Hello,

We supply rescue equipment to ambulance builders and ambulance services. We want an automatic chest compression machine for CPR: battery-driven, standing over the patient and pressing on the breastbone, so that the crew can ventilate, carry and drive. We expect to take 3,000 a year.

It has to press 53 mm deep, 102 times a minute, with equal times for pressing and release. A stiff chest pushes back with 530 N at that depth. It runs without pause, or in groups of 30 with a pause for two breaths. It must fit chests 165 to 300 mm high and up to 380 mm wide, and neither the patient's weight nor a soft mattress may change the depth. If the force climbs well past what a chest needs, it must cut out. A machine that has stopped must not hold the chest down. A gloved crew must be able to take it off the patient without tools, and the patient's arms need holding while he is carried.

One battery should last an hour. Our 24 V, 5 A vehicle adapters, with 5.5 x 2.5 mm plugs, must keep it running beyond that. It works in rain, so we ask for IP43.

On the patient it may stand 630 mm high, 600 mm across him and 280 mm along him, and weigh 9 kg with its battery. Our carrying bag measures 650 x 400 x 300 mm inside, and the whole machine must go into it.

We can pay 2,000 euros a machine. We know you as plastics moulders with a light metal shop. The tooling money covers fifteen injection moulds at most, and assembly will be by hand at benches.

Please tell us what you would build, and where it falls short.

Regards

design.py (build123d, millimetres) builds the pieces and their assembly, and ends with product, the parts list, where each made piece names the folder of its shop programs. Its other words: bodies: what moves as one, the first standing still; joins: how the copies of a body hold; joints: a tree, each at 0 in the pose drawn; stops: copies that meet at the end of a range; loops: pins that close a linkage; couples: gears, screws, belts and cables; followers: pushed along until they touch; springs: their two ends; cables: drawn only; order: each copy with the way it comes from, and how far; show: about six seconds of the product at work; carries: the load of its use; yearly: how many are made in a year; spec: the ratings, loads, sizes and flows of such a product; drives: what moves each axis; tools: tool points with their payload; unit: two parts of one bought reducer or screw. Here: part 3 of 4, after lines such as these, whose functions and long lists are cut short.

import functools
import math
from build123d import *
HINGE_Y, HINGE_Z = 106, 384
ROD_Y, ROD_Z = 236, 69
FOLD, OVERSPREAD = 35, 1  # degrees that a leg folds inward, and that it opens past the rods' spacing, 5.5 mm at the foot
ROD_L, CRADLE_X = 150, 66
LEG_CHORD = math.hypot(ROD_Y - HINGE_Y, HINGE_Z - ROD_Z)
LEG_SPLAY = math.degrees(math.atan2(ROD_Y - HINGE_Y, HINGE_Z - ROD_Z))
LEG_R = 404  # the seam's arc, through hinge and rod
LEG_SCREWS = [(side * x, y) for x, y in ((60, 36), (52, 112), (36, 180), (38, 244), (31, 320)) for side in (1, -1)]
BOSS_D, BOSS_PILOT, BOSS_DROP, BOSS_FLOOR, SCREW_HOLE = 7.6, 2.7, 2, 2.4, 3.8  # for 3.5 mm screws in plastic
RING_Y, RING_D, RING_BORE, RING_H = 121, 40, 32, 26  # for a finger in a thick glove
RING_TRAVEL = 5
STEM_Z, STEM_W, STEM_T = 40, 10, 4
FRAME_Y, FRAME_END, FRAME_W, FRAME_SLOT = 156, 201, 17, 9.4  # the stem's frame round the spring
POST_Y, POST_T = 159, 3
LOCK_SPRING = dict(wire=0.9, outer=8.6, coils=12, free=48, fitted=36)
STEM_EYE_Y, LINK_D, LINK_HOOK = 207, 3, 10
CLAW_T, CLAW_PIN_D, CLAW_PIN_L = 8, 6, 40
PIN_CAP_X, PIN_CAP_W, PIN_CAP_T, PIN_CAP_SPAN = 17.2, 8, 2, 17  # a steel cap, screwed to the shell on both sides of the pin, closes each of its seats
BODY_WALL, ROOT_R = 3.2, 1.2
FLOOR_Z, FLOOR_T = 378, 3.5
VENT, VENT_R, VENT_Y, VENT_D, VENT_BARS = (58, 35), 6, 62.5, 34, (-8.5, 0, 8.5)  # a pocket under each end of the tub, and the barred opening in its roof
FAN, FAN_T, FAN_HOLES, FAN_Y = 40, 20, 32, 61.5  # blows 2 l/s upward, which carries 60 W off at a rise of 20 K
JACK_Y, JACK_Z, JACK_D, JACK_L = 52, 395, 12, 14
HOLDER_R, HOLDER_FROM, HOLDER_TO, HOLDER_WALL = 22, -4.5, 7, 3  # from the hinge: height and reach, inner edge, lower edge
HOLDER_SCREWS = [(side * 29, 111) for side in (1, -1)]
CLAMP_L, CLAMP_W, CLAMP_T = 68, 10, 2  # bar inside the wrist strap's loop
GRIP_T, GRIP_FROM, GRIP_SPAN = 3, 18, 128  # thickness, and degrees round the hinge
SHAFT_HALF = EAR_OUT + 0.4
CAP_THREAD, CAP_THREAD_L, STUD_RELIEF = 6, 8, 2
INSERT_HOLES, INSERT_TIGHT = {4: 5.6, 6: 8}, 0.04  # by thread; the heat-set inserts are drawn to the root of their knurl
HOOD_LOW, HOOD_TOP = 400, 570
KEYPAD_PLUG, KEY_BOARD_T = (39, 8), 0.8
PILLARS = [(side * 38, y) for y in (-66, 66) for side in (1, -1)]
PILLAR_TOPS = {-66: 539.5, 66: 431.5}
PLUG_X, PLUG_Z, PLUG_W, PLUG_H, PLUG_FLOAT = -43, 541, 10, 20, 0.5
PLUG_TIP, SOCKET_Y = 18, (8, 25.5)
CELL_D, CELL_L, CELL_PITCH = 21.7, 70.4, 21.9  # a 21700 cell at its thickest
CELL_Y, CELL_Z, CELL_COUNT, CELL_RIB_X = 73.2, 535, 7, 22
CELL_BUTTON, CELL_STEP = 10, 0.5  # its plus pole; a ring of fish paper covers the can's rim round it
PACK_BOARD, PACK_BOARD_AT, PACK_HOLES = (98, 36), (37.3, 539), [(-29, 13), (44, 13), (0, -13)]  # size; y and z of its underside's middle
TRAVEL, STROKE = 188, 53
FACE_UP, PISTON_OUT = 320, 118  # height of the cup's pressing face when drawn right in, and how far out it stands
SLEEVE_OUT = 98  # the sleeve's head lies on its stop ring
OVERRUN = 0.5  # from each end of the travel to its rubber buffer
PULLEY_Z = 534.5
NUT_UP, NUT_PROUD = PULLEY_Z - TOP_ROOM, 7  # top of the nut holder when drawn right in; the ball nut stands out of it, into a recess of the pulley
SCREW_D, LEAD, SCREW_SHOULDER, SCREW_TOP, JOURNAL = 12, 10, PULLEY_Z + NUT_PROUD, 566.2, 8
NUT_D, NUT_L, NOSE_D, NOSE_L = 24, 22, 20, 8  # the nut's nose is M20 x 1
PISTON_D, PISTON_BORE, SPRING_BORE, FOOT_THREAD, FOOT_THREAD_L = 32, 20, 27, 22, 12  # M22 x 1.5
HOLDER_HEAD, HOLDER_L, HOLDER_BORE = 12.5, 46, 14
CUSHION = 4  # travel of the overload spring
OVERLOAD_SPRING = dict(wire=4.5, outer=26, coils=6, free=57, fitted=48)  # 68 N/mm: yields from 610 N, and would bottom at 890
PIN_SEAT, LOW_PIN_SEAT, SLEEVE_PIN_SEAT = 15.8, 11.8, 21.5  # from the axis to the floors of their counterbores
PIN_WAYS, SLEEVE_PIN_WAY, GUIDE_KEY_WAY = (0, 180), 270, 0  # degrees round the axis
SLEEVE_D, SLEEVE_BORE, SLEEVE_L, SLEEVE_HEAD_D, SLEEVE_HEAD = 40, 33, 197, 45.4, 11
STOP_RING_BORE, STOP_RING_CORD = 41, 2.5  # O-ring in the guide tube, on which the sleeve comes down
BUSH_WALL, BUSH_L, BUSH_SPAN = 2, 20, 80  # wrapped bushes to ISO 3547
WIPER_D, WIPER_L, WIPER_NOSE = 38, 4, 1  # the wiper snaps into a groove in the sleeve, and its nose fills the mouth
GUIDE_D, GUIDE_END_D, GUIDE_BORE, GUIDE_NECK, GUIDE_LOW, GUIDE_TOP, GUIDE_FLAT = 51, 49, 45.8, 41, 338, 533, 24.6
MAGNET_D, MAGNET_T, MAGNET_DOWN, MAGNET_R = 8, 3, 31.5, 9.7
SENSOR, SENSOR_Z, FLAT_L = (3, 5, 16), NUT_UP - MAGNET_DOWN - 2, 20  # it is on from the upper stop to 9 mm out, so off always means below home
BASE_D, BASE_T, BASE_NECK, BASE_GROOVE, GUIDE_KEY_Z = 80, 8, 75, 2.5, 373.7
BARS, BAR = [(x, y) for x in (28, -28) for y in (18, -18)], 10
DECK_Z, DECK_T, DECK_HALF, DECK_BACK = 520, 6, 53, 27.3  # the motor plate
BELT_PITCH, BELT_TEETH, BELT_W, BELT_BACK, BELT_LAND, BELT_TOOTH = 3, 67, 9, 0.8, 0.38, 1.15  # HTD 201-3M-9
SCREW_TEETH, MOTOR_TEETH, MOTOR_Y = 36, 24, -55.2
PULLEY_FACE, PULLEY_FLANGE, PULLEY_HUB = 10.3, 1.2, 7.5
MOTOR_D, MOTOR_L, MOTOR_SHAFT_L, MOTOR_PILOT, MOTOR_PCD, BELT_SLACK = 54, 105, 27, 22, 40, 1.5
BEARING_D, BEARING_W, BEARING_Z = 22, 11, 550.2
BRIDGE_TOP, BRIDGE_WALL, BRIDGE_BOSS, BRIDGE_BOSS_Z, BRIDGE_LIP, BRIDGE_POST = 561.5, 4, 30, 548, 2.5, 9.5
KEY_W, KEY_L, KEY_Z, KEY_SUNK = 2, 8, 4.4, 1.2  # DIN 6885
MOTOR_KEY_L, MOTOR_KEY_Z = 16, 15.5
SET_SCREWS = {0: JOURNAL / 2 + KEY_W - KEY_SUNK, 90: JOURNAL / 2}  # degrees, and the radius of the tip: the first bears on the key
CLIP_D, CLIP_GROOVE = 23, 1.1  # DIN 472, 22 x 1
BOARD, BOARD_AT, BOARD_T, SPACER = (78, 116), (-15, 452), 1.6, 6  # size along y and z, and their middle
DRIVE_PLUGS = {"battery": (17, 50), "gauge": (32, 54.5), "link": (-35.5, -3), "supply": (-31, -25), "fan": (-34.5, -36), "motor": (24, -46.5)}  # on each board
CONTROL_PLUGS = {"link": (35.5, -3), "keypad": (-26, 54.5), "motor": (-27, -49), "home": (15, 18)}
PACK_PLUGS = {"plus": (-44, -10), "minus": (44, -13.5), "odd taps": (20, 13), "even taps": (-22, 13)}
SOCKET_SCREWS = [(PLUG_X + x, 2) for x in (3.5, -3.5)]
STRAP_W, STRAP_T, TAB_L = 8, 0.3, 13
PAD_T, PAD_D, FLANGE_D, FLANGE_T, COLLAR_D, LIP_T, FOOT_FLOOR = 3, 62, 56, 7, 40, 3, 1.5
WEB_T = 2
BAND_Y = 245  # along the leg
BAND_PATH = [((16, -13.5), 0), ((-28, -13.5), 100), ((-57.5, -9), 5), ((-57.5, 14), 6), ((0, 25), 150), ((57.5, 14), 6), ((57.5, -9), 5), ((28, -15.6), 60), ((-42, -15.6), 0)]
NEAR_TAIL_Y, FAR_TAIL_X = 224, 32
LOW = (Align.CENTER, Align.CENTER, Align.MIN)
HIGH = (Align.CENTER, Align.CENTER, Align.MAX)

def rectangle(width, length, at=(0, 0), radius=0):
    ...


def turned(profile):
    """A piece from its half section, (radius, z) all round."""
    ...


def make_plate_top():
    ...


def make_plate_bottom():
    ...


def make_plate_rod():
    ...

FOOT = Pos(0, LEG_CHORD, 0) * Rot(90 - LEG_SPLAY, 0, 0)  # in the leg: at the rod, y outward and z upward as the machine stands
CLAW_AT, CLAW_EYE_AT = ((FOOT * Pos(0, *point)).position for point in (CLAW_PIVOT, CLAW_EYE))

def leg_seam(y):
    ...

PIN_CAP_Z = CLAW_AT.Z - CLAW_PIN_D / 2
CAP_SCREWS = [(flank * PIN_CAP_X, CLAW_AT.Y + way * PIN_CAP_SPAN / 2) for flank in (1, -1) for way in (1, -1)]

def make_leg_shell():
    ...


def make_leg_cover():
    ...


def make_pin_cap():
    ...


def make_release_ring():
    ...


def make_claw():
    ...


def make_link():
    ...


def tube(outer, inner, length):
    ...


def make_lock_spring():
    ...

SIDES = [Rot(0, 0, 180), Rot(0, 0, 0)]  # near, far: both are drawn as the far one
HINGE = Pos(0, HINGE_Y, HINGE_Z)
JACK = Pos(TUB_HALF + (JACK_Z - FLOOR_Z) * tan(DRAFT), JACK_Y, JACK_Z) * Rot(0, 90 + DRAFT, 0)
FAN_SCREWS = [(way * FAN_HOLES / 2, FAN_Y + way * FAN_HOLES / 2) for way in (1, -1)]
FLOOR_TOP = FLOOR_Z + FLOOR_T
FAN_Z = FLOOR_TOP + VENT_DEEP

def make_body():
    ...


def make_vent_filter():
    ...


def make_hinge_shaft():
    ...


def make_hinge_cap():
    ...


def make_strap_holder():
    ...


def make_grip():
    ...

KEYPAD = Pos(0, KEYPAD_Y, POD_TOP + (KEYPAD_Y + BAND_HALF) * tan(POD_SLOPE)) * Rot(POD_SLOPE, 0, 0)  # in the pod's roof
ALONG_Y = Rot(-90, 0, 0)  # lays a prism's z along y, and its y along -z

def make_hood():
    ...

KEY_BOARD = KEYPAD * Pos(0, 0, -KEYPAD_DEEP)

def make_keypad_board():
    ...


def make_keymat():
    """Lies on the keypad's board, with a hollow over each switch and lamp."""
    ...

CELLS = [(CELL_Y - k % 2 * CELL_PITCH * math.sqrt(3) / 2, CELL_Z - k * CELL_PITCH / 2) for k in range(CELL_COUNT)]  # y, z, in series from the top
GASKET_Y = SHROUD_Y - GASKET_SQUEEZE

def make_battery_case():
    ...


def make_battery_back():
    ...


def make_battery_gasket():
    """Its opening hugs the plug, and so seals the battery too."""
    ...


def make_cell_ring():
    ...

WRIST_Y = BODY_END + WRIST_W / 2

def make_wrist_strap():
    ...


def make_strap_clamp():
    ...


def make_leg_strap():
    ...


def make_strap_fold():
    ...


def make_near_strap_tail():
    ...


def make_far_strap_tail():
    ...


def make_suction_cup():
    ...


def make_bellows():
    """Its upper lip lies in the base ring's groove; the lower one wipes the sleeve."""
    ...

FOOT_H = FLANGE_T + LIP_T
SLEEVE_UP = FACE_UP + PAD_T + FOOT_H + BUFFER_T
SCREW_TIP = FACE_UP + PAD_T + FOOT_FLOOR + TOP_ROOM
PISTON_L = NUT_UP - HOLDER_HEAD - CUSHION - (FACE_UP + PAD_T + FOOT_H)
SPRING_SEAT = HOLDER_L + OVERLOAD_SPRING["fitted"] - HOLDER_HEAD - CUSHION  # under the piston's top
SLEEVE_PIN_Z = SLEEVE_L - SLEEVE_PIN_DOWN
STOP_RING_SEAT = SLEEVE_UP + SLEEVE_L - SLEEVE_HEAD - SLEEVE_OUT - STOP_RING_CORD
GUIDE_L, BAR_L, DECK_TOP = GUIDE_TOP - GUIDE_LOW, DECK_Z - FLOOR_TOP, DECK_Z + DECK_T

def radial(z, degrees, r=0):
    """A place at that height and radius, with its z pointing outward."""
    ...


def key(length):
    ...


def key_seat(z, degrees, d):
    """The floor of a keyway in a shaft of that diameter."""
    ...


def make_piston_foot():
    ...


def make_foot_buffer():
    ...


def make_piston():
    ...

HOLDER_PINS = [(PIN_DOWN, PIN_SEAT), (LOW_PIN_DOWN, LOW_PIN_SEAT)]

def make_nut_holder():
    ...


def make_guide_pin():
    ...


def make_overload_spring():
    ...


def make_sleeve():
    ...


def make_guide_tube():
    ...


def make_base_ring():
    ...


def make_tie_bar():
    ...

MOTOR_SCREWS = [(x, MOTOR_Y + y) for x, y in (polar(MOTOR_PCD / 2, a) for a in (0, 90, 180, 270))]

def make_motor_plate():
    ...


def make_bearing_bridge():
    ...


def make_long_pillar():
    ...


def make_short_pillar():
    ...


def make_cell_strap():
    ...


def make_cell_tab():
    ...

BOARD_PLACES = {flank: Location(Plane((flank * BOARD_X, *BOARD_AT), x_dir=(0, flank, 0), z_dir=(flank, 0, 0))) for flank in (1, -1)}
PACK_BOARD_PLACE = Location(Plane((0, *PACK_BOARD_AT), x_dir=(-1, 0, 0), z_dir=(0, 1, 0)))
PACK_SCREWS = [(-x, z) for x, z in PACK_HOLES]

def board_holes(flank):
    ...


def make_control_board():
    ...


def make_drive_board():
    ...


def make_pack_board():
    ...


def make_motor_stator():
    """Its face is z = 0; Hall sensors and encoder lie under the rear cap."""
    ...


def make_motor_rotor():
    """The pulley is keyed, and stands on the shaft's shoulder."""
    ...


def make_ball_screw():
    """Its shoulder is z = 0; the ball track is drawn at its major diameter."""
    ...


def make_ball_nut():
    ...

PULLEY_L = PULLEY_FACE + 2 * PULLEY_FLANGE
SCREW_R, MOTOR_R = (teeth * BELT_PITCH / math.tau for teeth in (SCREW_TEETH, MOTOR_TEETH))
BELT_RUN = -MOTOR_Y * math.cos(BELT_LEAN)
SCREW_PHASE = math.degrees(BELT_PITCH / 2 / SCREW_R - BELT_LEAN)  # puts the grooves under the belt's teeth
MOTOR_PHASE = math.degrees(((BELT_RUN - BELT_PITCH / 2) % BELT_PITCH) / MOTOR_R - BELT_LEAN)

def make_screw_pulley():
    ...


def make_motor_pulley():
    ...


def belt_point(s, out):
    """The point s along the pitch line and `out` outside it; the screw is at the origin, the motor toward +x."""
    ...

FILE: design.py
def make_belt():
    tooth = [(-1, 0), (-0.55, BELT_TOOTH), (0.55, BELT_TOOTH), (1, 0)]
    with BuildPart() as belt:
        with BuildSketch():
            with BuildLine():
                (x0, y0), (x1, y1) = belt_point(0, BELT_BACK), belt_point(BELT_RUN, BELT_BACK)
                Line((x0, y0), (x1, y1))
                ThreePointArc((x1, y1), (MOTOR_R + BELT_BACK - MOTOR_Y, 0), (x1, -y1))
                Line((x1, -y1), (x0, -y0))
                ThreePointArc((x0, -y0), (-SCREW_R - BELT_BACK, 0), (x0, y0))
            make_face()
            Polygon(*[belt_point((k + 0.5) * BELT_PITCH + s, -BELT_LAND - deep) for k in range(BELT_TEETH) for s, deep in tooth][::-1], align=None, mode=Mode.SUBTRACT)
        extrude(amount=BELT_W / 2, both=True)
    return belt.part


def make_bearing_inner():
    return tube(14.9, JOURNAL, BEARING_W)


def make_bearing_outer():
    with BuildPart() as ring:
        add(tube(BEARING_D, 15, BEARING_W))
        with Locations((0, 0, 0), (0, 0, BEARING_W)):  # the seals lie below the rings' faces
            Cylinder(9.2, 1, mode=Mode.SUBTRACT)
    return ring.part


def make_circlip():
    with BuildPart() as clip:
        add(tube(CLIP_D, BEARING_D - 3.6, 1))
        Box(4, CLIP_D, 3, align=(Align.CENTER, Align.MIN, Align.CENTER), mode=Mode.SUBTRACT)
    return clip.part


def bush(bore):
    return tube(bore + 2 * BUSH_WALL, bore + 0.04, BUSH_L)


def make_wiper():
    r, mouth, groove = PISTON_D / 2, PISTON_D / 2 + BUSH_WALL, WIPER_D / 2
    return turned([(r - 0.35, 0), (mouth, 0), (mouth, WIPER_NOSE), (groove, WIPER_NOSE), (groove, WIPER_L), (r + 0.6, WIPER_L), (r - 0.35, 1)])


def make_stop_ring():
    with BuildPart() as ring:
        Torus((STOP_RING_BORE + STOP_RING_CORD) / 2, STOP_RING_CORD / 2)
    return ring.part


def make_home_sensor():
    with BuildPart() as sensor:
        Box(*SENSOR, align=(Align.MIN, Align.CENTER, Align.CENTER))
    return sensor.part


def make_fan():
    with BuildPart() as fan:
        extrude(rectangle(FAN, FAN, radius=3), amount=FAN_T)
        Hole(FAN / 2 - 1)
        with GridLocations(FAN_HOLES, FAN_HOLES, 2, 2):
            Hole(1.7)
        Cylinder(10, FAN_T - 1, align=LOW)
        Box(FAN - 1, 2, 1.2, align=LOW)
        with Locations(*[Rot(0, 0, k * 360 / 7) * Pos(13.2, 0, FAN_T / 2) * Rot(55, 0, 0) for k in range(7)]):
            Box(9, 14, 0.8)
    return fan.part


def make_jack():
    with BuildPart() as jack:
        Cylinder(JACK_D / 2, JACK_L, align=HIGH)
        Cylinder(6.9, 2, align=LOW)
        chamfer(jack.edges().group_by(Axis.Z)[-1], 0.5)
        with Locations((0, 0, 2)):
            Hole(3.15, 10)
        with Locations((0, 0, -8)):
            Cylinder(1.2, 9, align=LOW)
        with Locations((0, 0, -JACK_L), (0, 4, -JACK_L)):  # solder tags
            Box(2.2, 0.4, 4.5, align=HIGH)
    return jack.part


def make_battery_plug():
    with BuildPart() as plug:
        extrude(rectangle(PLUG_W, PLUG_H, radius=1), amount=PLUG_TIP - PACK_BOARD_AT[0])
        chamfer(plug.edges().group_by(Axis.Z)[0], 0.8)
    return plug.part


def make_battery_socket():
    with BuildPart() as socket:
        with Locations((0, sum(SOCKET_Y) / 2)):
            Box(PLUG_W + 4, SOCKET_Y[1] - SOCKET_Y[0], PLUG_Z + PLUG_H / 2 + 2 - DECK_TOP, align=LOW)
        with Locations((0, SOCKET_Y[0] - 5)):
            Box(PLUG_W + 4, 11, 3, align=LOW)
        with Locations((0, PLUG_TIP + 4.5, PLUG_Z - DECK_TOP)):
            Box(PLUG_W + 2 * PLUG_FLOAT, 10, PLUG_H + 2 * PLUG_FLOAT, mode=Mode.SUBTRACT)
        with Locations(*[(x - PLUG_X, y) for x, y in SOCKET_SCREWS]):
            Hole(1.7)
    return socket.part


def make_cell():
    r, end, rim = CELL_D / 2, CELL_L / 2, CELL_L / 2 - CELL_STEP
    return turned([(0, -end), (r - 0.5, -end), (r, 0.5 - end), (r, rim - 0.5), (r - 0.5, rim), (CELL_BUTTON / 2, rim), (CELL_BUTTON / 2, end), (0, end)])


def nut(d, flats, height):
    with BuildPart() as hexagon:
        with BuildSketch():
            RegularPolygon(flats / 2, 6, major_radius=False)
        extrude(amount=height)
        Hole(d / 2)
    return hexagon.part


def make_standoff():
    with BuildPart() as standoff:
        add(nut(3, 5.5, SPACER))
        Cylinder(2, 1, align=LOW)
        Cylinder(1.5, 6, align=HIGH)
    return standoff.part


def dowel(d, length):
    return turned([(0, 0), (0.4 * d, 0), (d / 2, 0.1 * d), (d / 2, length - 0.1 * d), (0.4 * d, length), (0, length)])


def screw(d, length, head_d, head_h, key=0, point=False):
    """With a hexagon socket for that key, or else a cross recess; a screw for plastics has a point."""
    tip = [(0.1 * d, -length), (d / 2, 0.8 * d - length)] if point else [(0.38 * d, -length), (d / 2, 0.12 * d - length)]
    edge = 0.1 * head_h if head_h == d else 0.45 * head_h
    with BuildPart() as fastener:
        add(turned([(0, -length), *tip, (d / 2, 0), (head_d / 2, 0), (head_d / 2, head_h - edge), (head_d / 2 - edge, head_h), (0, head_h)]))
        with BuildSketch(Plane.XY.offset(head_h)):
            if key:
                RegularPolygon(key / 2, 6, major_radius=False)
            else:
                Rectangle(0.9 * d, 0.22 * d)
                Rectangle(0.22 * d, 0.9 * d)
        extrude(amount=-0.55 * head_h, mode=Mode.SUBTRACT)
    return fastener.part


def make_set_screw():
    with BuildPart() as grub:
        Cylinder(2, 4, align=HIGH)
        with BuildSketch():
            RegularPolygon(1, 6, major_radius=False)
        extrude(amount=-1.6, mode=Mode.SUBTRACT)
    return grub.part


def insert(d, length):
    with BuildPart() as bushing:
        Cylinder((INSERT_HOLES[d] + INSERT_TIGHT) / 2, length, align=HIGH)
        Hole(d / 2)
    return bushing.part


# ---------------------------------------------------------------- places

UNDER = Rot(180, 0, 0)  # a screw that goes in from below
LEGS = [side * HINGE * Rot(LEG_SPLAY - 90, 0, 0) for side in SIDES]
FACE_Z, NUT_Z, SLEEVE_Z = FACE_UP - PISTON_OUT, NUT_UP - PISTON_OUT, SLEEVE_UP - SLEEVE_OUT
PISTON_Z = FACE_Z + PAD_T + FOOT_H
LINK_TILT = math.degrees(math.atan2(CLAW_EYE_AT.Z - STEM_Z, CLAW_EYE_AT.Y - STEM_EYE_Y))
BAND = Pos(0, BAND_Y, leg_seam(BAND_Y)) * Rot(-math.degrees(math.asin((BAND_Y - LEG_CHORD / 2) / LEG_R)), 0, 0)  # in the leg, square to its seam
SIDE_ON = Location(Plane.YZ)  # lays a flat piece's x along y, and its y along z
SCREW_PLACE = Pos(0, 0, SCREW_SHOULDER) * Rot(0, 0, SCREW_PHASE)
ROTOR_PLACE, MOTOR_PULLEY = (Pos(0, MOTOR_Y, z) * Rot(0, 0, MOTOR_PHASE) for z in (DECK_Z, PULLEY_Z))


def fold_place(leg, flank):
    """The strap's spare length is folded over the band, toward the patient's head."""
    (x0, z0), (x1, z1) = BAND_PATH[4][0], BAND_PATH[5][0]
    slope = math.degrees(math.atan2(z0 - z1, x1 - x0))
    return leg * BAND * Pos(0, 0, z0) * Rot(0, flank * slope, 0) * Pos(flank * (x1 - 2), 0, WEB_T / 2) * Location(Plane((0, 0, 0), x_dir=(0, -1, 0), z_dir=(-1, 0, 0)))


def strap_place(k, way, toward):
    """On the end of cell k that faces x = way, pointing toward a point in y and z."""
    y, z = CELLS[k]
    return Location(Plane((way * CELL_L / 2, y, z), x_dir=(0, toward[0] - y, toward[1] - z), z_dir=(way, 0, 0)))


STRAP_PLACES = [strap_place(k, -((-1) ** k), CELLS[k + 1]) for k in range(CELL_COUNT - 1)]
TAB_PLACES = [strap_place(0, 1, (CELLS[1][0], CELL_Z + 8)), strap_place(CELL_COUNT - 1, -1, (CELL_Y, HOOD_LOW))]  # plus, minus: both stay clear of the other cells
CELL_PLACES = [Pos(0, y, z) * Rot(0, 90 * (-1) ** k, 0) for k, (y, z) in enumerate(CELLS)]

if __name__ == "__main__":
    rod, shell, cover, ring, claw, link, lock_spring = make_plate_rod(), make_leg_shell(), make_leg_cover(), make_release_ring(), make_claw(), make_link(), make_lock_spring()
    shaft, cap, holder, grip, wrist, band, fold = make_hinge_shaft(), make_hinge_cap(), make_strap_holder(), make_grip(), make_wrist_strap(), make_leg_strap(), make_strap_fold()
    pin, bar, standoff, long_pillar, short_pillar, cell, strap, tab = make_guide_pin(), make_tie_bar(), make_standoff(), make_long_pillar(), make_short_pillar(), make_cell(), make_cell_strap(), make_cell_tab()
    claw_pin, cap_insert, hood_insert, set_screw = dowel(CLAW_PIN_D, CLAW_PIN_L), insert(CAP_THREAD, CAP_THREAD_L), insert(4, 8), make_set_screw()
    guide_bush, piston_bush, vent_filter, clamp, pin_cap, cell_ring, short_key = bush(SLEEVE_D), bush(PISTON_D), make_vent_filter(), make_strap_clamp(), make_pin_cap(), make_cell_ring(), key(KEY_L)
    leg_screw, holder_screw, fan_screw, pack_screw = screw(3.5, 13, 6.6, 2.9, point=True), screw(2.9, 16, 5.5, 2.4, point=True), screw(2.9, 25, 5.5, 2.4, point=True), screw(2.2, 6.5, 4.2, 1.8, point=True)
    base_screw, bridge_screw, motor_screw, pillar_screw = screw(4, 20, 7, 4, 3), screw(4, 50, 7, 4, 3), screw(4, 12, 7, 4, 3), screw(4, 12, 7.6, 2.2, 2.5)
    board_screw, socket_screw, cap_screw = screw(3, 5, 5.6, 2.4), screw(3, 8, 5.6, 2.4), screw(3.5, 9.5, 6.6, 2.9, point=True)
    assembly = Compound(children=[
        Location() * make_plate_bottom(),  # Plate bottom-1
        Location() * make_plate_top(),  # Plate top-1
        *[side * Pos(-ROD_L / 2, ROD_Y, ROD_Z) * SIDE_ON * rod for side in SIDES],  # Plate rod
        *[leg * shell for leg in LEGS],  # Leg shell
        *[leg * cover for leg in LEGS],  # Leg cover
        *[leg * Pos(x, y, leg_seam(y) - BOSS_DROP - BOSS_FLOOR) * UNDER * leg_screw for leg in LEGS for x, y in LEG_SCREWS],  # Leg screw
        *[leg * Pos(0, RING_Y, STEM_Z) * ring for leg in LEGS],  # Release ring
        *[leg * Pos(0, POST_Y + POST_T, STEM_Z) * ALONG_Y * lock_spring for leg in LEGS],  # Lock spring
        *[leg * Pos(0, STEM_EYE_Y, STEM_Z) * Rot(LINK_TILT, 0, 0) * link for leg in LEGS],  # Link
        *[leg * FOOT * Pos(-CLAW_T / 2, 0, 0) * SIDE_ON * claw for leg in LEGS],  # Claw
        *[leg * Pos(-CLAW_PIN_L / 2, CLAW_AT.Y, CLAW_AT.Z) * SIDE_ON * claw_pin for leg in LEGS],  # Claw pin
        *[leg * Pos(flank * PIN_CAP_X, CLAW_AT.Y, PIN_CAP_Z - PIN_CAP_T) * pin_cap for leg in LEGS for flank in (1, -1)],  # Pin cap
        *[leg * Pos(x, y, PIN_CAP_Z - PIN_CAP_T) * UNDER * cap_screw for leg in LEGS for x, y in CAP_SCREWS],  # Pin cap screw
        *[leg * BAND * Rot(90, 0, 0) * band for leg in LEGS],  # Leg strap
        *[fold_place(leg, flank) * fold for leg, flank in zip(LEGS, (1, -1))],  # Strap fold
        Pos(0, -NEAR_TAIL_Y, 0) * Rot(90, 0, 0) * make_near_strap_tail(),  # Near strap tail-1
        LEGS[1] * BAND * Pos(-FAR_TAIL_X, 0, 0) * SIDE_ON * make_far_strap_tail(),  # Far strap tail-1
        Location() * make_body(),  # Body-1
        *[side * HINGE * SIDE_ON * shaft for side in SIDES],  # Hinge shaft
        *[side * HINGE * Pos(flank * SHAFT_HALF, 0, 0) * Rot(0, flank * 90, 0) * cap for side in SIDES for flank in (1, -1)],  # Hinge cap
        *[side * HINGE * Pos(flank * (SHAFT_HALF + STUD_RELIEF), 0, 0) * Rot(0, -flank * 90, 0) * cap_insert for side in SIDES for flank in (1, -1)],  # Cap insert
        *[side * HINGE * Rot(GRIP_FROM - GRIP_SPAN / 2 - 90, 0, 0) * grip for side in SIDES],  # Grip
        *[side * HINGE * holder for side in SIDES],  # Strap holder
        *[side * Pos(0, WRIST_Y, HINGE_Z + HOLDER_R + WEB_T / 2) * Rot(90, 0, 0) * wrist for side in SIDES],  # Wrist strap
        *[side * Pos(0, HOLDER_SCREWS[0][1], HINGE_Z + HOLDER_R + WEB_T) * clamp for side in SIDES],  # Strap clamp
        *[side * Pos(x, y, HINGE_Z + HOLDER_R + WEB_T + CLAMP_T) * holder_screw for side in SIDES for x, y in HOLDER_SCREWS],  # Holder screw
        JACK * make_jack(),  # Supply socket-1
        JACK * Pos(0, 0, -BODY_WALL) * UNDER * nut(JACK_D, 14, 4.3),  # Supply socket nut-1
        *[side * Pos(0, VENT_Y, FLOOR_Z) * vent_filter for side in SIDES],  # Vent filter

        Pos(0, FAN_Y, FAN_Z) * make_fan(),  # Fan-1
        *[Pos(x, y, FAN_Z + FAN_T) * fan_screw for x, y in FAN_SCREWS],  # Fan screw
        Pos(0, 0, FLOOR_Z - BASE_T) * make_base_ring(),  # Base ring-1
        *[Pos(x, y, FLOOR_Z - BASE_T) * UNDER * base_screw for x, y in BARS],  # Base screw
        *[Pos(x, y, FLOOR_TOP) * bar for x, y in BARS],  # Tie bar
        Pos(0, 0, GUIDE_LOW) * make_guide_tube(),  # Guide tube-1
        Pos(0, 0, STOP_RING_SEAT + STOP_RING_CORD / 2) * make_stop_ring(),  # Stop ring-1
        *[Pos(0, 0, GUIDE_LOW + up) * guide_bush for up in (BUSH_SPAN - BUSH_L, 0)],  # Guide bush
        Pos(GUIDE_FLAT, 0, SENSOR_Z) * make_home_sensor(),  # Home sensor-1
        Pos(0, 0, DECK_Z) * make_motor_plate(),  # Motor plate-1
        Pos(0, MOTOR_Y, DECK_Z) * make_motor_stator(),  # Motor stator-1
        ROTOR_PLACE * make_motor_rotor(),  # Motor rotor-1
        ROTOR_PLACE * key_seat(MOTOR_KEY_Z, 0, JOURNAL) * key(MOTOR_KEY_L),  # Motor key-1
        *[Pos(x, y, DECK_TOP) * motor_screw for x, y in MOTOR_SCREWS],  # Motor screw
        MOTOR_PULLEY * make_motor_pulley(),  # Motor pulley-1
        *[MOTOR_PULLEY * radial(-PULLEY_HUB / 2, a, tip + 4) * set_screw for a, tip in SET_SCREWS.items()],  # Set screw
        Pos(0, 0, PULLEY_Z + PULLEY_L / 2) * Rot(0, 0, -90) * make_belt(),  # Belt-1
        SCREW_PLACE * Pos(0, 0, -NUT_PROUD) * make_screw_pulley(),  # Screw pulley-1
        SCREW_PLACE * key_seat(KEY_Z, 0, JOURNAL) * short_key,  # Key-1
        key_seat(GUIDE_KEY_Z, GUIDE_KEY_WAY, GUIDE_END_D) * short_key,  # Key-2
        SCREW_PLACE * make_ball_screw(),  # Ball screw-1
        Pos(0, 0, DECK_TOP) * make_bearing_bridge(),  # Bearing bridge-1
        *[Pos(x, y, BRIDGE_TOP) * bridge_screw for x, y in BARS],  # Bridge screw
        Pos(0, 0, BEARING_Z) * make_bearing_outer(),  # Bearing outer-1
        Pos(0, 0, BEARING_Z) * make_bearing_inner(),  # Bearing inner-1
        Pos(0, 0, BEARING_Z - 1.02) * make_circlip(),  # Circlip-1
        Pos(0, 0, BEARING_Z + BEARING_W) * nut(JOURNAL, 13, 4),  # Lock nut-1
        Pos(0, 0, NUT_Z + NUT_PROUD) * make_ball_nut(),  # Ball nut-1
        Pos(0, 0, NUT_Z) * make_nut_holder(),  # Nut holder-1
        radial(NUT_Z - MAGNET_DOWN, 0, MAGNET_R) * tube(MAGNET_D, 0, MAGNET_T),  # Magnet-1
        *[radial(NUT_Z - down, way, seat) * pin for down, seat in HOLDER_PINS for way in PIN_WAYS],  # Guide pin
        radial(SLEEVE_Z + SLEEVE_PIN_Z, SLEEVE_PIN_WAY, SLEEVE_PIN_SEAT) * pin,  # Guide pin-5
        Pos(0, 0, PISTON_Z + PISTON_L - SPRING_SEAT) * make_overload_spring(),  # Overload spring-1
        Pos(0, 0, PISTON_Z) * make_piston(),  # Piston-1
        Pos(0, 0, FACE_Z + PAD_T) * make_piston_foot(),  # Piston foot-1
        Pos(0, 0, PISTON_Z) * make_foot_buffer(),  # Foot buffer-1
        Pos(0, 0, FACE_Z) * make_suction_cup(),  # Suction cup-1
        Pos(0, 0, SLEEVE_Z) * make_sleeve(),  # Sleeve-1
        *[Pos(0, 0, SLEEVE_Z + WIPER_L + up) * piston_bush for up in (BUSH_SPAN - BUSH_L, 0)],  # Piston bush
        Pos(0, 0, SLEEVE_Z) * make_wiper(),  # Wiper-1
        Location() * make_bellows(),  # Bellows-1
        *[BOARD_PLACES[flank] * Pos(x, y, -SPACER) * standoff for flank in (1, -1) for x, y in board_holes(flank)],  # Standoff
        BOARD_PLACES[1] * make_control_board(),  # Control board-1
        BOARD_PLACES[-1] * make_drive_board(),  # Drive board-1
        *[BOARD_PLACES[flank] * Pos(x, y, BOARD_T) * board_screw for flank in (1, -1) for x, y in board_holes(flank)],  # Board screw
        Pos(PLUG_X, 0, DECK_TOP) * make_battery_socket(),  # Battery socket-1
        *[Pos(x, y, DECK_TOP + 3) * socket_screw for x, y in SOCKET_SCREWS],  # Socket screw
        Location() * make_hood(),  # Hood-1
        *[Pos(x, y, PILLAR_TOPS[y]) * UNDER * hood_insert for x, y in PILLARS],  # Hood insert
        *[Pos(x, y, FLOOR_TOP) * long_pillar for x, y in PILLARS[:2]],  # Long pillar
        *[Pos(x, y, FLOOR_TOP) * short_pillar for x, y in PILLARS[2:]],  # Short pillar
        *[Pos(x, y, FLOOR_Z) * UNDER * pillar_screw for x, y in PILLARS],  # Pillar screw
        KEY_BOARD * make_keypad_board(),  # Keypad board-1
        KEY_BOARD * Pos(0, 0, KEY_BOARD_T) * make_keymat(),  # Keymat-1
        Location() * make_battery_case(),  # Battery case-1
        Location() * make_battery_back(),  # Battery back-1
        Pos(PLUG_X, GASKET_Y, PLUG_Z) * ALONG_Y * make_battery_gasket(),  # Battery gasket-1
        *[place * cell for place in CELL_PLACES],  # Cell
        *[place * Pos(0, 0, CELL_L / 2 - CELL_STEP) * cell_ring for place in CELL_PLACES],  # Cell ring
        *[place * strap for place in STRAP_PLACES],  # Cell strap
        *[place * tab for place in TAB_PLACES],  # Cell tab
        PACK_BOARD_PLACE * make_pack_board(),  # Pack board-1
        *[PACK_BOARD_PLACE * Pos(x, y, BOARD_T) * pack_screw for x, y in PACK_SCREWS],  # Pack screw
        PACK_BOARD_PLACE * Pos(-PLUG_X, PLUG_Z - PACK_BOARD_AT[1], 0) * make_battery_plug(),  # Battery plug-1
    ])


# ---------------------------------------------------------------- product

WHITE, YELLOW, SLATE, BLACK, WEBBING = "#dfe6ea plastic", "#f6b00c plastic", "#505c70 plastic", "#26272b plastic", "#1d1c20 fabric"
NYLON, HOUSING, ALUMINIUM = "PA6-GF30", "PC-ABS V0", "aluminium 6061-T6"


def made(name, material, finish, **more):
    return {name: {"folder": name.lower().replace(" ", "_"), "material": material, "finish": finish, **more}}


def bought(name, what, material=None, finish=None, grams=None, **more):
    return {name: {"bought": what, **({"material": material, "finish": finish, "grams": grams} if material else {}), **more}}


def stainless(name, what, grade="A2"):
    """Standard parts that get wet."""
    return {name: {"bought": what, "material": f"stainless steel {grade}", "finish": "stainless steel"}}


def thread(male, d, pitch, start, end):
    return {"male": male, "d": d, "pitch": pitch, "from": list(start), "to": list(end)}


def along_z(male, d, pitch, z0, z1, at=(0, 0)):
    return thread(male, d, pitch, (*at, z0), (*at, z1))


def point(place, *at):
    return [round(v, 3) for v in (place * Pos(*at)).position]


def way(place, *direction):
    return [round(v, 5) for v in (place * Pos(*direction)).position - place.position]


def copies(name, first, last=None):
    return [f"{name}-{k}" for k in range(first, (last or first) + 1)]


def put(names, direction=None, travel=30, **more):
    return {"put": [names] if isinstance(names, str) else names, **({"from": list(direction), "travel": travel} if direction else {}), **more}


UP, DOWN = (0, 0, 1), (0, 0, -1)
MOTOR = "brushless servo motor 54 mm, 24 V 200 W, 0.48 N m rated, 1.3 N m peak, 6000 rpm, keyed shaft, Hall sensors and encoder"
BALL_SCREW = f"ball screw {SCREW_D} x {LEAD} with round nut M{NOSE_D} x 1, thread {SCREW_SHOULDER - SCREW_TIP:g} long, end machined"
BEARING = "double-row angular contact ball bearing 30/8-2RS, 8 x 22 x 11"
SUPPLY_SOCKET = "splash-proof panel jack for 5.5 x 2.5 plugs, M12 x 1, 24 V 5 A"

PIECES = {
    **made("Plate top", NYLON, YELLOW),
    **made("Plate bottom", NYLON, YELLOW),
    **made("Plate rod", "stainless steel 303", "stainless steel"),
    **made("Leg shell", NYLON, WHITE),
    **made("Leg cover", NYLON, "#8f8a88 plastic"),
    **made("Release ring", "PA6", YELLOW),
    **made("Lock spring", "stainless steel 304", "stainless steel"),
    **made("Link", "stainless steel 304", "stainless steel"),
    **made("Claw", "stainless steel 304", "stainless steel"),
    **made("Pin cap", "stainless steel 304", "stainless steel"),
    **made("Leg strap", "fabric", WEBBING),
    **made("Strap fold", "fabric", WEBBING),
    **made("Near strap tail", "fabric", WEBBING),
    **made("Far strap tail", "fabric", WEBBING),
    **made("Strap clamp", "aluminium 5052-H32", "#19191b anodised"),
    **made("Wrist strap", "fabric", WEBBING),
    **made("Body", NYLON, WHITE),
    **made("Vent filter", "foam", "black foam"),
    **made("Hinge shaft", "stainless steel 303", "stainless steel"),
    **made("Hinge cap", NYLON, "#3a3b42 plastic"),
    **made("Grip", NYLON, "#6c7890 plastic"),
    **made("Strap holder", NYLON, BLACK),
    **made("Base ring", ALUMINIUM, "aluminium"),
    **made("Tie bar", ALUMINIUM, "aluminium"),
    **made("Guide tube", ALUMINIUM, "#55565a anodised"),
    **made("Motor plate", ALUMINIUM, "aluminium"),
    **made("Bearing bridge", "aluminium A380", "aluminium"),
    **made("Nut holder", ALUMINIUM, "#55565a anodised"),
    **made("Guide pin", "phosphor bronze", "bronze"),
    **made("Overload spring", "spring steel", "blackened steel"),
    **made("Piston", ALUMINIUM, "#19191b anodised", threads=[along_z(False, FOOT_THREAD, 1.5, 0, FOOT_THREAD_L + 2)]),
    **made("Piston foot", ALUMINIUM, "aluminium", threads=[along_z(True, FOOT_THREAD, 1.5, FOOT_H + 3, FOOT_H + FOOT_THREAD_L)]),
    **made("Foot buffer", "rubber NBR", "black rubber"),
    **made("Suction cup", "silicone", "#f1ecdc translucent silicone"),
    **made("Sleeve", ALUMINIUM, "#19191b anodised"),
    **made("Bellows", "rubber EPDM", "black rubber"),
    **made("Control board", "FR4", "green"),
    **made("Drive board", "FR4", "green"),
    **made("Keypad board", "FR4", "green"),
    **made("Pack board", "FR4", "green"),
    **made("Hood", HOUSING, SLATE),
    **made("Long pillar", ALUMINIUM, "aluminium"),
    **made("Short pillar", ALUMINIUM, "aluminium"),
    **made("Keymat", "silicone", "#e6e8e4 rubber"),
    **made("Battery case", HOUSING, SLATE),
    **made("Battery back", HOUSING, SLATE),
    **made("Battery gasket", "foam", "black foam"),  # closed-cell
    **made("Cell ring", "card", "#6f8f7a paper"),
    **made("Cell strap", "nickel silver", "nickel"),
    **made("Cell tab", "nickel silver", "nickel"),
    **bought("Motor stator", MOTOR, "aluminium", "black paint", 830, threads=[along_z(False, 4, 0.7, 0, -9, (x, y - MOTOR_Y)) for x, y in MOTOR_SCREWS]),
    **bought("Motor rotor", MOTOR, "steel", "bright steel", 220),
    **bought("Ball screw", BALL_SCREW, "bearing steel", "bright steel", 175, threads=[along_z(True, JOURNAL, 1, BEARING_Z + BEARING_W - 1 - SCREW_SHOULDER, SCREW_TOP - SCREW_SHOULDER)]),
    **bought("Ball nut", BALL_SCREW, "bearing steel", "grey steel", 68, threads=[along_z(True, NOSE_D, 1, -NUT_L, -NUT_L - NOSE_L)]),
    **bought("Bearing outer", BEARING, "bearing steel", "bright steel", 13),
    **bought("Bearing inner", BEARING, "bearing steel", "bright steel", 7),
    **bought("Circlip", "internal circlip DIN 472 22 x 1", "spring steel", "blackened steel", 1, flexible=True),
    **bought("Key", f"parallel key DIN 6885 A {KEY_W} x {KEY_W} x {KEY_L}", "steel C45", "bright steel", 0.3),
    **bought("Motor key", f"parallel key DIN 6885 A {KEY_W} x {KEY_W} x {MOTOR_KEY_L}", "steel C45", "bright steel", 0.5),
    **bought("Screw pulley", "toothed pulley 36-3M-09, flanged, bored 8 with keyway, recessed", "aluminium 6061", "aluminium", 28),
    **bought("Motor pulley", "toothed pulley 24-3M-09, flanged, with hub, bored 8 with keyway", "aluminium 6061", "aluminium", 14, threads=[thread(False, 4, 0.7, *(point(radial(-PULLEY_HUB / 2, a, r), 0, 0, 0) for r in (tip, 8))) for a, tip in SET_SCREWS.items()]),
    **bought("Belt", "timing belt HTD 3M, 9 wide, endless, 201 long, 67 teeth", "rubber", "black rubber", 4, flexible=True),
    **bought("Guide bush", "wrapped PTFE bush 40 x 44 x 20", "PTFE-lined steel", "grey steel", 39),
    **bought("Piston bush", "wrapped PTFE bush 32 x 36 x 20", "PTFE-lined steel", "grey steel", 31),
    **bought("Wiper", "snap-in wiper seal 32 x 38 x 4", "rubber NBR", "black rubber", 1),
    **bought("Stop ring", f"ORING {STOP_RING_BORE}x{STOP_RING_CORD}"),
    **bought("Home sensor", "potted Hall switch with lead, 3 mT, 3 to 24 V, open drain", "PBT", "black plastic", 2),
    **bought("Fan", "fan 40 x 20, 12 V 1.5 W, 5 l/s free, 70 Pa", "PBT", "black plastic", 30),
    **bought("Supply socket", SUPPLY_SOCKET, "PA6", "black plastic", 3, threads=[along_z(True, JACK_D, 1, 0, -JACK_L)]),
    **bought("Supply socket nut", SUPPLY_SOCKET, "brass", "nickel", 2, threads=[along_z(False, JACK_D, 1, 0, 4.3)]),
    **bought("Battery socket", "keyed blade connector for batteries, socket, 2 poles 30 A and 3 signals", "PBT", "black plastic", 9),
    **bought("Battery plug", "keyed blade connector for batteries, board plug, 2 poles 30 A and 3 signals", "PBT", "black plastic", 6),
    **bought("Cell", "lithium-ion cell 21700, 3.7 V 5 Ah, 30 A", "steel", "#5b8fc4 plastic", 72),
    **bought("Standoff", "hexagon standoff M3 x 6, male and female", "brass", "nickel", 1.3, threads=[along_z(True, 3, 0.5, 0, -6), along_z(False, 3, 0.5, 1, SPACER)]),
    **bought("Magnet", f"MAGNET {MAGNET_D}x{MAGNET_T}"),
    **bought("Lock nut", "ISO4035 M8x1"),
    **stainless("Claw pin", f"ISO2338 {CLAW_PIN_D}x{CLAW_PIN_L}", "420"),
    **bought("Cap insert", f"heat-set insert M{CAP_THREAD} x {CAP_THREAD_L}, for a hole of {INSERT_HOLES[CAP_THREAD]}", "brass", "brass", 1.6, threads=[along_z(False, CAP_THREAD, 1, 0, -CAP_THREAD_L)]),
    **bought("Hood insert", f"heat-set insert M4 x 8, for a hole of {INSERT_HOLES[4]}", "brass", "brass", 0.9, threads=[along_z(False, 4, 0.7, 0, -8)]),
    **stainless("Leg screw", "TAPPING 3.5x13"),
    **stainless("Pin cap screw", "TAPPING 3.5x9.5"),
    **stainless("Holder screw", "TAPPING 2.9x16"),
    **bought("Fan screw", "TAPPING 2.9x25"),
    **bought("Pack screw", "TAPPING 2.2x6.5"),
    **bought("Base screw", "ISO4762 M4x20"),
    **bought("Bridge screw", "ISO4762 M4x50"),
    **bought("Motor screw", "ISO4762 M4x12"),
    **stainless("Pillar screw", "ISO7380 M4x12"),
    **bought("Board screw", "ISO7045 M3x5"),
    **bought("Socket screw", "ISO7045 M3x8"),
    **bought("Set screw", "ISO4026 M4x4"),
}

BATTERY = ["Battery case-1", "Battery back-1", "Pack board-1", "Battery plug-1", "Battery gasket-1", *copies("Pack screw", 1, 3), *copies("Cell", 1, CELL_COUNT), *copies("Cell ring", 1, CELL_COUNT), *copies("Cell strap", 1, CELL_COUNT - 1), *copies("Cell tab", 1, 2)]
HEAD = [
    *(f"{name}-1" for name in ("Body", "Hood", "Keypad board", "Keymat", "Supply socket", "Supply socket nut", "Fan", "Base ring", "Guide tube", "Stop ring", "Home sensor", "Motor plate", "Motor stator", "Belt", "Bearing bridge", "Bearing outer", "Circlip", "Bellows", "Control board", "Drive board", "Battery socket")),
    *(copy for name in ("Hinge shaft", "Grip", "Strap holder", "Wrist strap", "Strap clamp", "Vent filter", "Fan screw", "Guide bush", "Socket screw", "Long pillar", "Short pillar") for copy in copies(name, 1, 2)),
    *(copy for name in ("Hinge cap", "Cap insert", "Holder screw", "Base screw", "Tie bar", "Motor screw", "Bridge screw", "Hood insert", "Pillar screw", "Standoff", "Board screw") for copy in copies(name, 1, 4)),
    "Key-2",
    *BATTERY,
]
BODIES = {
    "back plate": ["Plate bottom-1", "Plate top-1", *copies("Plate rod", 1, 2)],
    "head": HEAD,
    "rotor": ["Motor rotor-1", "Motor key-1", "Motor pulley-1", *copies("Set screw", 1, 2)],
    "screw": ["Ball screw-1", "Screw pulley-1", "Key-1", "Bearing inner-1", "Lock nut-1"],
    "nut": ["Ball nut-1", "Nut holder-1", "Magnet-1", *copies("Guide pin", 1, 4), "Overload spring-1"],
    "piston": ["Piston-1", "Piston foot-1", "Foot buffer-1", "Suction cup-1"],
    "sleeve": ["Sleeve-1", *copies("Piston bush", 1, 2), "Wiper-1", "Guide pin-5"],
}
RELEASED = {"near release": RING_TRAVEL, "far release": RING_TRAVEL}
SPREAD = {"near fold": 0, "far fold": 0}
LIFT = 120
JOINTS = [
    {"name": "lift", "type": "slide", "on": "back plate", "moves": "head", "at": [0, 0, ROD_Z], "axis": UP, "range": [0, LIFT], "comes_out": True, "after": {**SPREAD, **RELEASED}, "holds_by": "hand"},  # the upper part is lifted off by hand, any way up, once its feet have left the rods
    {"name": "stroke", "type": "slide", "on": "head", "moves": "nut", "at": [0, 0, NUT_Z], "axis": DOWN, "range": [-PISTON_OUT, TRAVEL - PISTON_OUT]},
    {"name": "screw", "type": "hinge", "on": "head", "moves": "screw", "at": [0, 0, BEARING_Z + BEARING_W / 2], "axis": UP},
    {"name": "motor", "type": "hinge", "on": "head", "moves": "rotor", "at": [0, MOTOR_Y, DECK_Z], "axis": UP},
    {"name": "cushion", "type": "slide", "on": "nut", "moves": "piston", "at": [0, 0, PISTON_Z + PISTON_L], "axis": UP, "range": [0, CUSHION]},
    {"name": "sleeve", "type": "slide", "on": "head", "moves": "sleeve", "at": [0, 0, FLOOR_Z], "axis": UP, "range": [0, SLEEVE_OUT + OVERRUN]},
]
STOPS = [
    {"joint": "lift", "at": 0, "between": ["Leg shell-1", "Plate rod-1"]},
    {"joint": "cushion", "at": 0, "between": ["Piston-1", "Guide pin-3"]},
    {"joint": "cushion", "at": CUSHION, "between": ["Piston-1", "Nut holder-1"]},
    {"joint": "sleeve", "at": 0, "between": ["Sleeve-1", "Stop ring-1"]},
    {"joint": "sleeve", "at": SLEEVE_OUT + OVERRUN, "between": ["Sleeve-1", "Bearing bridge-1"]},
]
SPRINGS = [{"copy": "Overload spring-1", "from": ["nut", [0, 0, NUT_Z - HOLDER_L]], "to": ["piston", [0, 0, NUT_Z - HOLDER_L - OVERLOAD_SPRING["fitted"]]]}]
JOINS = [
    ["Plate top-1", "Plate bottom-1", "weld"],
    *([copy, "Guide tube-1", "press"] for copy in copies("Guide bush", 1, 2)),
    *([copy, "Sleeve-1", "press"] for copy in ["Guide pin-5", *copies("Piston bush", 1, 2)]),
    ["Wiper-1", "Sleeve-1", "snap"],
    *([copy, "Nut holder-1", "press"] for copy in copies("Guide pin", 1, 4)),
    *([copy, "Hood-1", "press"] for copy in copies("Hood insert", 1, 4)),  # these and the next are set hot, and their knurl melts into the hole
    *([f"Cap insert-{k}", f"Hinge cap-{k}", "press"] for k in range(1, 5)),
    *([copy, "Body-1", "press"] for copy in copies("Vent filter", 1, 2)),
    ["Magnet-1", "Nut holder-1", "glue"],
    ["Home sensor-1", "Guide tube-1", "glue"],
    ["Stop ring-1", "Guide tube-1", "press"],
    ["Foot buffer-1", "Piston-1", "press"],
    ["Keypad board-1", "Hood-1", "glue"],
    ["Keymat-1", "Keypad board-1", "glue"],
    ["Battery case-1", "Battery back-1", "weld"],
    ["Battery back-1", "Hood-1", "snap"],
    ["Battery gasket-1", "Battery back-1", "glue"],
    ["Battery plug-1", "Pack board-1", "solder"],
    *([f"Cell strap-{k}", f"Cell-{k + step}", "weld"] for k in range(1, CELL_COUNT) for step in (0, 1)),
    *([f"Cell ring-{k}", f"Cell-{k}", "glue"] for k in range(1, CELL_COUNT + 1)),
    ["Cell tab-1", "Cell-1", "weld"],
    ["Cell tab-2", f"Cell-{CELL_COUNT}", "weld"],
    *([f"Cell-{k}", "Battery case-1", "glue"] for k in range(1, CELL_COUNT + 1, 2)),
]
LOOPS, LEG_STEPS, HINGE_STEPS = [], [], []
for k, (name, other, leg, side) in enumerate(zip(("near", "far"), ("far", "near"), LEGS, SIDES), 1):
    screws, caps, cap_screws = (copies(piece, n * (k - 1) + 1, n * k) for piece, n in (("Leg screw", len(LEG_SCREWS)), ("Pin cap", 2), ("Pin cap screw", len(CAP_SCREWS))))
    tail, inward, x_axis = f"{name.title()} strap tail-1", way(leg, 0, 0, -1), way(leg, 1, 0, 0)
    BODIES[f"{name} leg"] = [*(f"{piece}-{k}" for piece in ("Leg shell", "Leg cover", "Claw pin", "Lock spring", "Leg strap", "Strap fold")), tail, *screws, *caps, *cap_screws]
    BODIES.update({f"{name} ring": [f"Release ring-{k}"], f"{name} link": [f"Link-{k}"], f"{name} claw": [f"Claw-{k}"]})
    JOINTS += [
        {"name": f"{name} fold", "type": "hinge", "on": "head", "moves": f"{name} leg", "at": point(leg, 0, 0, 0), "axis": way(leg, -1, 0, 0), "range": [-OVERSPREAD, FOLD], "after": {**RELEASED, f"{other} fold": 0, "lift": LIFT, "stroke": -PISTON_OUT}, "holds_by": "hand"},
        {"name": f"{name} release", "type": "slide", "on": f"{name} leg", "moves": f"{name} ring", "at": point(leg, 0, FRAME_Y, STEM_Z), "axis": way(leg, 0, -1, 0), "range": [0, RING_TRAVEL], "after": {**SPREAD, "lift": 0}},
        {"name": f"{name} link", "type": "hinge", "on": f"{name} ring", "moves": f"{name} link", "at": point(leg, 0, STEM_EYE_Y, STEM_Z), "axis": x_axis},
        {"name": f"{name} claw", "type": "hinge", "on": f"{name} leg", "moves": f"{name} claw", "at": point(leg, *CLAW_AT), "axis": x_axis},
    ]
    LOOPS += [{"between": [f"{name} link", f"{name} claw"], "at": point(leg, *CLAW_EYE_AT), "axis": x_axis}]
    STOPS += [{"joint": f"{name} fold", "at": at, "between": [f"Leg shell-{k}", "Body-1"]} for at in (-OVERSPREAD, FOLD)]
    STOPS += [{"joint": f"{name} release", "at": at, "between": [f"Release ring-{k}", f"Leg shell-{k}"]} for at in (0, RING_TRAVEL)]
    SPRINGS += [{"copy": f"Lock spring-{k}", "from": [f"{name} leg", point(leg, 0, POST_Y + POST_T, STEM_Z)], "to": [f"{name} ring", point(leg, 0, POST_Y + POST_T + LOCK_SPRING["fitted"], STEM_Z)]}]
    JOINS += [[f"Leg strap-{k}", f"Leg shell-{k}", "tie"]]  # it is wrapped round the leg and closes with hook-and-loop tape
    JOINS += [[f"Grip-{k}", "Body-1", "glue"], [f"Strap fold-{k}", f"Leg strap-{k}", "sew"], [tail, f"Leg strap-{k}", "sew"]]
    LEG_STEPS += [
        {"group": f"{name} leg", "steps": [  # built on the bench, the shell lying open side up
            put(f"Leg shell-{k}"),
            {"group": f"{name} lock", "steps": [put(f"Release ring-{k}"), put(f"Lock spring-{k}", inward, 15), put(f"Claw-{k}", inward), put(f"Link-{k}", x_axis, 15), put(f"Claw pin-{k}", x_axis)]},
            put(f"@{name} lock", inward, 70), put(caps, inward, 20), put(cap_screws, inward, 20), put(f"Leg cover-{k}", inward, 45), put(screws, inward, 75)]},
    ]
    HINGE_STEPS += [
        put(f"@{name} leg", way(leg * Rot(-FOLD / 2, 0, 0), 0, 0, 1), 60, turn={"at": point(leg, 0, 0, 0), "axis": way(leg, -1, 0, 0), "angle": FOLD / 2}),
        put(f"Hinge shaft-{k}", x_axis, 180),
        put(f"Grip-{k}", path=[way(side, 0, 5, -5), way(side, 0, 60, 18)]),
        *(step for n, flank in ((2 * k - 1, 1), (2 * k, -1)) for step in (
            {"group": f"cap {n}", "steps": [put(f"Hinge cap-{n}"), put(f"Cap insert-{n}", way(leg, -flank, 0, 0), 15)]},
            put(f"@cap {n}", way(leg, flank, 0, 0)))),
        put(f"Strap holder-{k}", UP),
        put(f"Wrist strap-{k}", UP),
        put(f"Strap clamp-{k}", way(side, 0, 1, 0), 45),
        put(copies("Holder screw", 2 * k - 1, 2 * k), UP, 14),
        put(f"Leg strap-{k}", in_place="tied"),
        put(f"Strap fold-{k}", way(leg, 0, 0, 1)),
        put(tail, way(leg, 0, 0, -1) if k > 1 else (-1, 0, 0)),
    ]

# Thread-locking compound goes on the ball nut's nose, the lock nut, the piston foot, the set screws, the hinge caps and all screws in metal
# PFPE grease, which leaves the rubber parts unharmed, goes on the ball screw, the guide pins with their slots, and the nut holder's stem
ORDER = [
    {"group": "sleeve", "steps": [put("Sleeve-1"), put("Piston bush-1", DOWN, 90), put("Piston bush-2", DOWN), put("Wiper-1", DOWN), put("Guide pin-5", (0, -1, 0))]},
    {"group": "guide", "steps": [put("Guide tube-1"), put("Guide bush-1", DOWN, 90), put("Guide bush-2", DOWN), put("Stop ring-1", UP, 120), put("Home sensor-1", (1, 0, 0))]},
    {"group": "deck", "steps": [
        put("Motor plate-1"), put(["Motor stator-1", "Motor rotor-1"], DOWN, 40), put(copies("Motor screw", 1, 4), UP),
        put("Battery socket-1", UP), put(copies("Socket screw", 1, 2), UP)]},
    {"group": "belt", "steps": [put(["Screw pulley-1", "Motor pulley-1"]), put("Belt-1", in_place="wound")]},  # the endless belt is laid round the loose pulleys
    {"group": "bridge", "steps": [put("Bearing bridge-1"), put(["Bearing outer-1", "Bearing inner-1"], DOWN, 40), put("Circlip-1", DOWN, 40)]},
    {"group": "holder", "steps": [put("Nut holder-1"), put("Magnet-1", (1, 0, 0))]},
    {"group": "drive", "steps": [
        put("Piston-1"), put("Overload spring-1", UP, 90), put("@holder", UP, 50), put("Guide pin-3", (1, 0, 0)), put("Guide pin-4", (-1, 0, 0)),
        put(["Ball screw-1", "Ball nut-1"], UP, 100), put("@sleeve", DOWN, 230), put("Guide pin-1", (1, 0, 0)), put("Guide pin-2", (-1, 0, 0)),
        put("@guide", DOWN, 330), put("@deck", UP, 160), put("Key-1", way(SCREW_PLACE, 1, 0, 0), 5), put("Motor key-1", way(ROTOR_PLACE, 1, 0, 0), 5), put("@belt", UP, 40),
        *(put(f"Set screw-{k}", way(MOTOR_PULLEY * radial(0, a), 0, 0, 1), 6) for k, a in enumerate(SET_SCREWS, 1)),
        put("@bridge", UP, 50), put("Lock nut-1", UP), put(copies("Tie bar", 1, 4), DOWN), put(copies("Bridge screw", 1, 4), UP, 55),
        *(put(names, (flank, 0, 0)) for flank, board, n in ((1, "Control", 1), (-1, "Drive", 3)) for names in (copies("Standoff", n, n + 1), f"{board} board-1", copies("Board screw", n, n + 1)))]},
    {"group": "hood", "steps": [
        put("Hood-1"), put(copies("Hood insert", 1, 4), DOWN), put([*copies("Long pillar", 1, 2), *copies("Short pillar", 1, 2)], DOWN, 170),
        put("Keypad board-1", way(KEYPAD, 0, 0, 1)), put("Keymat-1", way(KEYPAD, 0, 0, 1))]},
    {"group": "cells", "steps": [
        put("Cell-1"), *(put(f"Cell-{k}", DOWN) for k in range(2, CELL_COUNT + 1)), put(copies("Cell ring", 1, CELL_COUNT)[::2], (1, 0, 0)), put(copies("Cell ring", 1, CELL_COUNT)[1::2], (-1, 0, 0)),
        put([*copies("Cell strap", 1, CELL_COUNT - 1)[::2], "Cell tab-2"], (-1, 0, 0)), put([*copies("Cell strap", 1, CELL_COUNT - 1)[1::2], "Cell tab-1"], (1, 0, 0))]},
    {"group": "pack board", "steps": [put("Pack board-1"), put("Battery plug-1", (0, -1, 0))]},
    {"group": "battery", "steps": [put("Battery back-1"), put("@pack board", (0, 1, 0)), put(copies("Pack screw", 1, 3), (0, 1, 0)), put("@cells", (0, 1, 0), 60), put("Battery case-1", (0, 1, 0), 70), put("Battery gasket-1", (0, -1, 0))]},
    {"group": "back plate", "steps": [put("Plate bottom-1"), put(copies("Plate rod", 1, 2), UP), put("Plate top-1", UP, 80)]},
    *LEG_STEPS,
    put("Body-1"), put("Supply socket-1", way(JACK, 0, 0, 1)), put("Supply socket nut-1", path=[way(JACK, 0, 0, -16), [0, 0, 70]]), put("Fan-1", UP, 70), put(copies("Fan screw", 1, 2), UP),
    put("@drive", UP, 250), put("Key-2", (1, 0, 0), 5), put("Base ring-1", DOWN, 170), put(copies("Base screw", 1, 4), DOWN),
    put("@hood", UP, 200), put(copies("Pillar screw", 1, 4), DOWN), put(copies("Vent filter", 1, 2), DOWN, 10), put("Bellows-1", DOWN, 170), put("Foot buffer-1", DOWN), put("Piston foot-1", DOWN), put("Suction cup-1", DOWN), put("@battery", (0, 1, 0), 70),
    *HINGE_STEPS,
    put("@back plate", DOWN, 60),  # the claws swing open on their ramps, and snap shut under its rods
]


def lead(d, colour, *points):
    """A cable in the head, along a smooth line through the points."""
    points = [Vector(p) for p in points]
    legs = [(b - a).normalized() for a, b in zip(points, points[1:])]
    ways = [legs[0], *((a + b).normalized() for a, b in zip(legs, legs[1:])), legs[-1]]
    return {"d": d, "finish": f"{colour} plastic", "through": [["head", [round(v, 2) for v in p], [round(v, 3) for v in w]] for p, w in zip(points, ways)]}


def plug(flank, name, x=0, y=0, z=BOARD_T + 2.5):
    """A point at a plug of the control board (flank 1) or the drive board (-1)."""
    return point(BOARD_PLACES[flank] * Pos(*(CONTROL_PLUGS if flank > 0 else DRIVE_PLUGS)[name]), x, y, z)


def pack_pad(name, x=0, z=BOARD_T):
    return point(PACK_BOARD_PLACE * Pos(*PACK_PLUGS[name]), x, 0, z)


def tap_lead(k):
    """From the strap between two cells to the pack's monitor; the leads of one side lie beside each other."""
    side, rank, name = -((-1) ** k), k // 2, "even taps" if k % 2 else "odd taps"
    start, x = point(STRAP_PLACES[k], CELL_PITCH / 2, 0, STRAP_T), side * (CELL_L / 2 + 3 + 1.5 * rank)
    end = pack_pad(name, -side * 2 * (rank - 1), BOARD_T + 2)
    return lead(0.9, "yellow", start, (x, start[1], start[2] + 5), (x, start[1] - 4, 543 + rank), (side * 30, 55 + rank, end[2] - 1), (end[0], 47, end[2]), end)


SOCKET_BACK = Vector(PLUG_X, SOCKET_Y[0], PLUG_Z)
MOTOR_END = Vector(0, MOTOR_Y, DECK_Z - MOTOR_L)
KEYPAD_LOOP = [(44, -58, 525), (47, -66, 500), (47, -70, 455), (47, -64, 447), (47, -58, 455), (47, -57, 505), (45, -50, 516)]  # lets the hood be lifted clear before it is unplugged


def motor_lead(d, colour, flank, u=0):
    """From the motor's rear cap to a board, in a loop that lets the board be drawn out of the tub."""
    loop = [(5, 12 - u, 0), (5, 10 - u, -5), (5, -6 - u, u - 14), (13, -20, u - 14), (22, -10, u - 14), (15, 6 - u, u / 2 - 13)]
    return lead(d, colour, *(MOTOR_END + (flank * x, y, z) for x, y, z in loop), plug(flank, "motor", u, 0, -16), plug(flank, "motor", u, 0, -1))
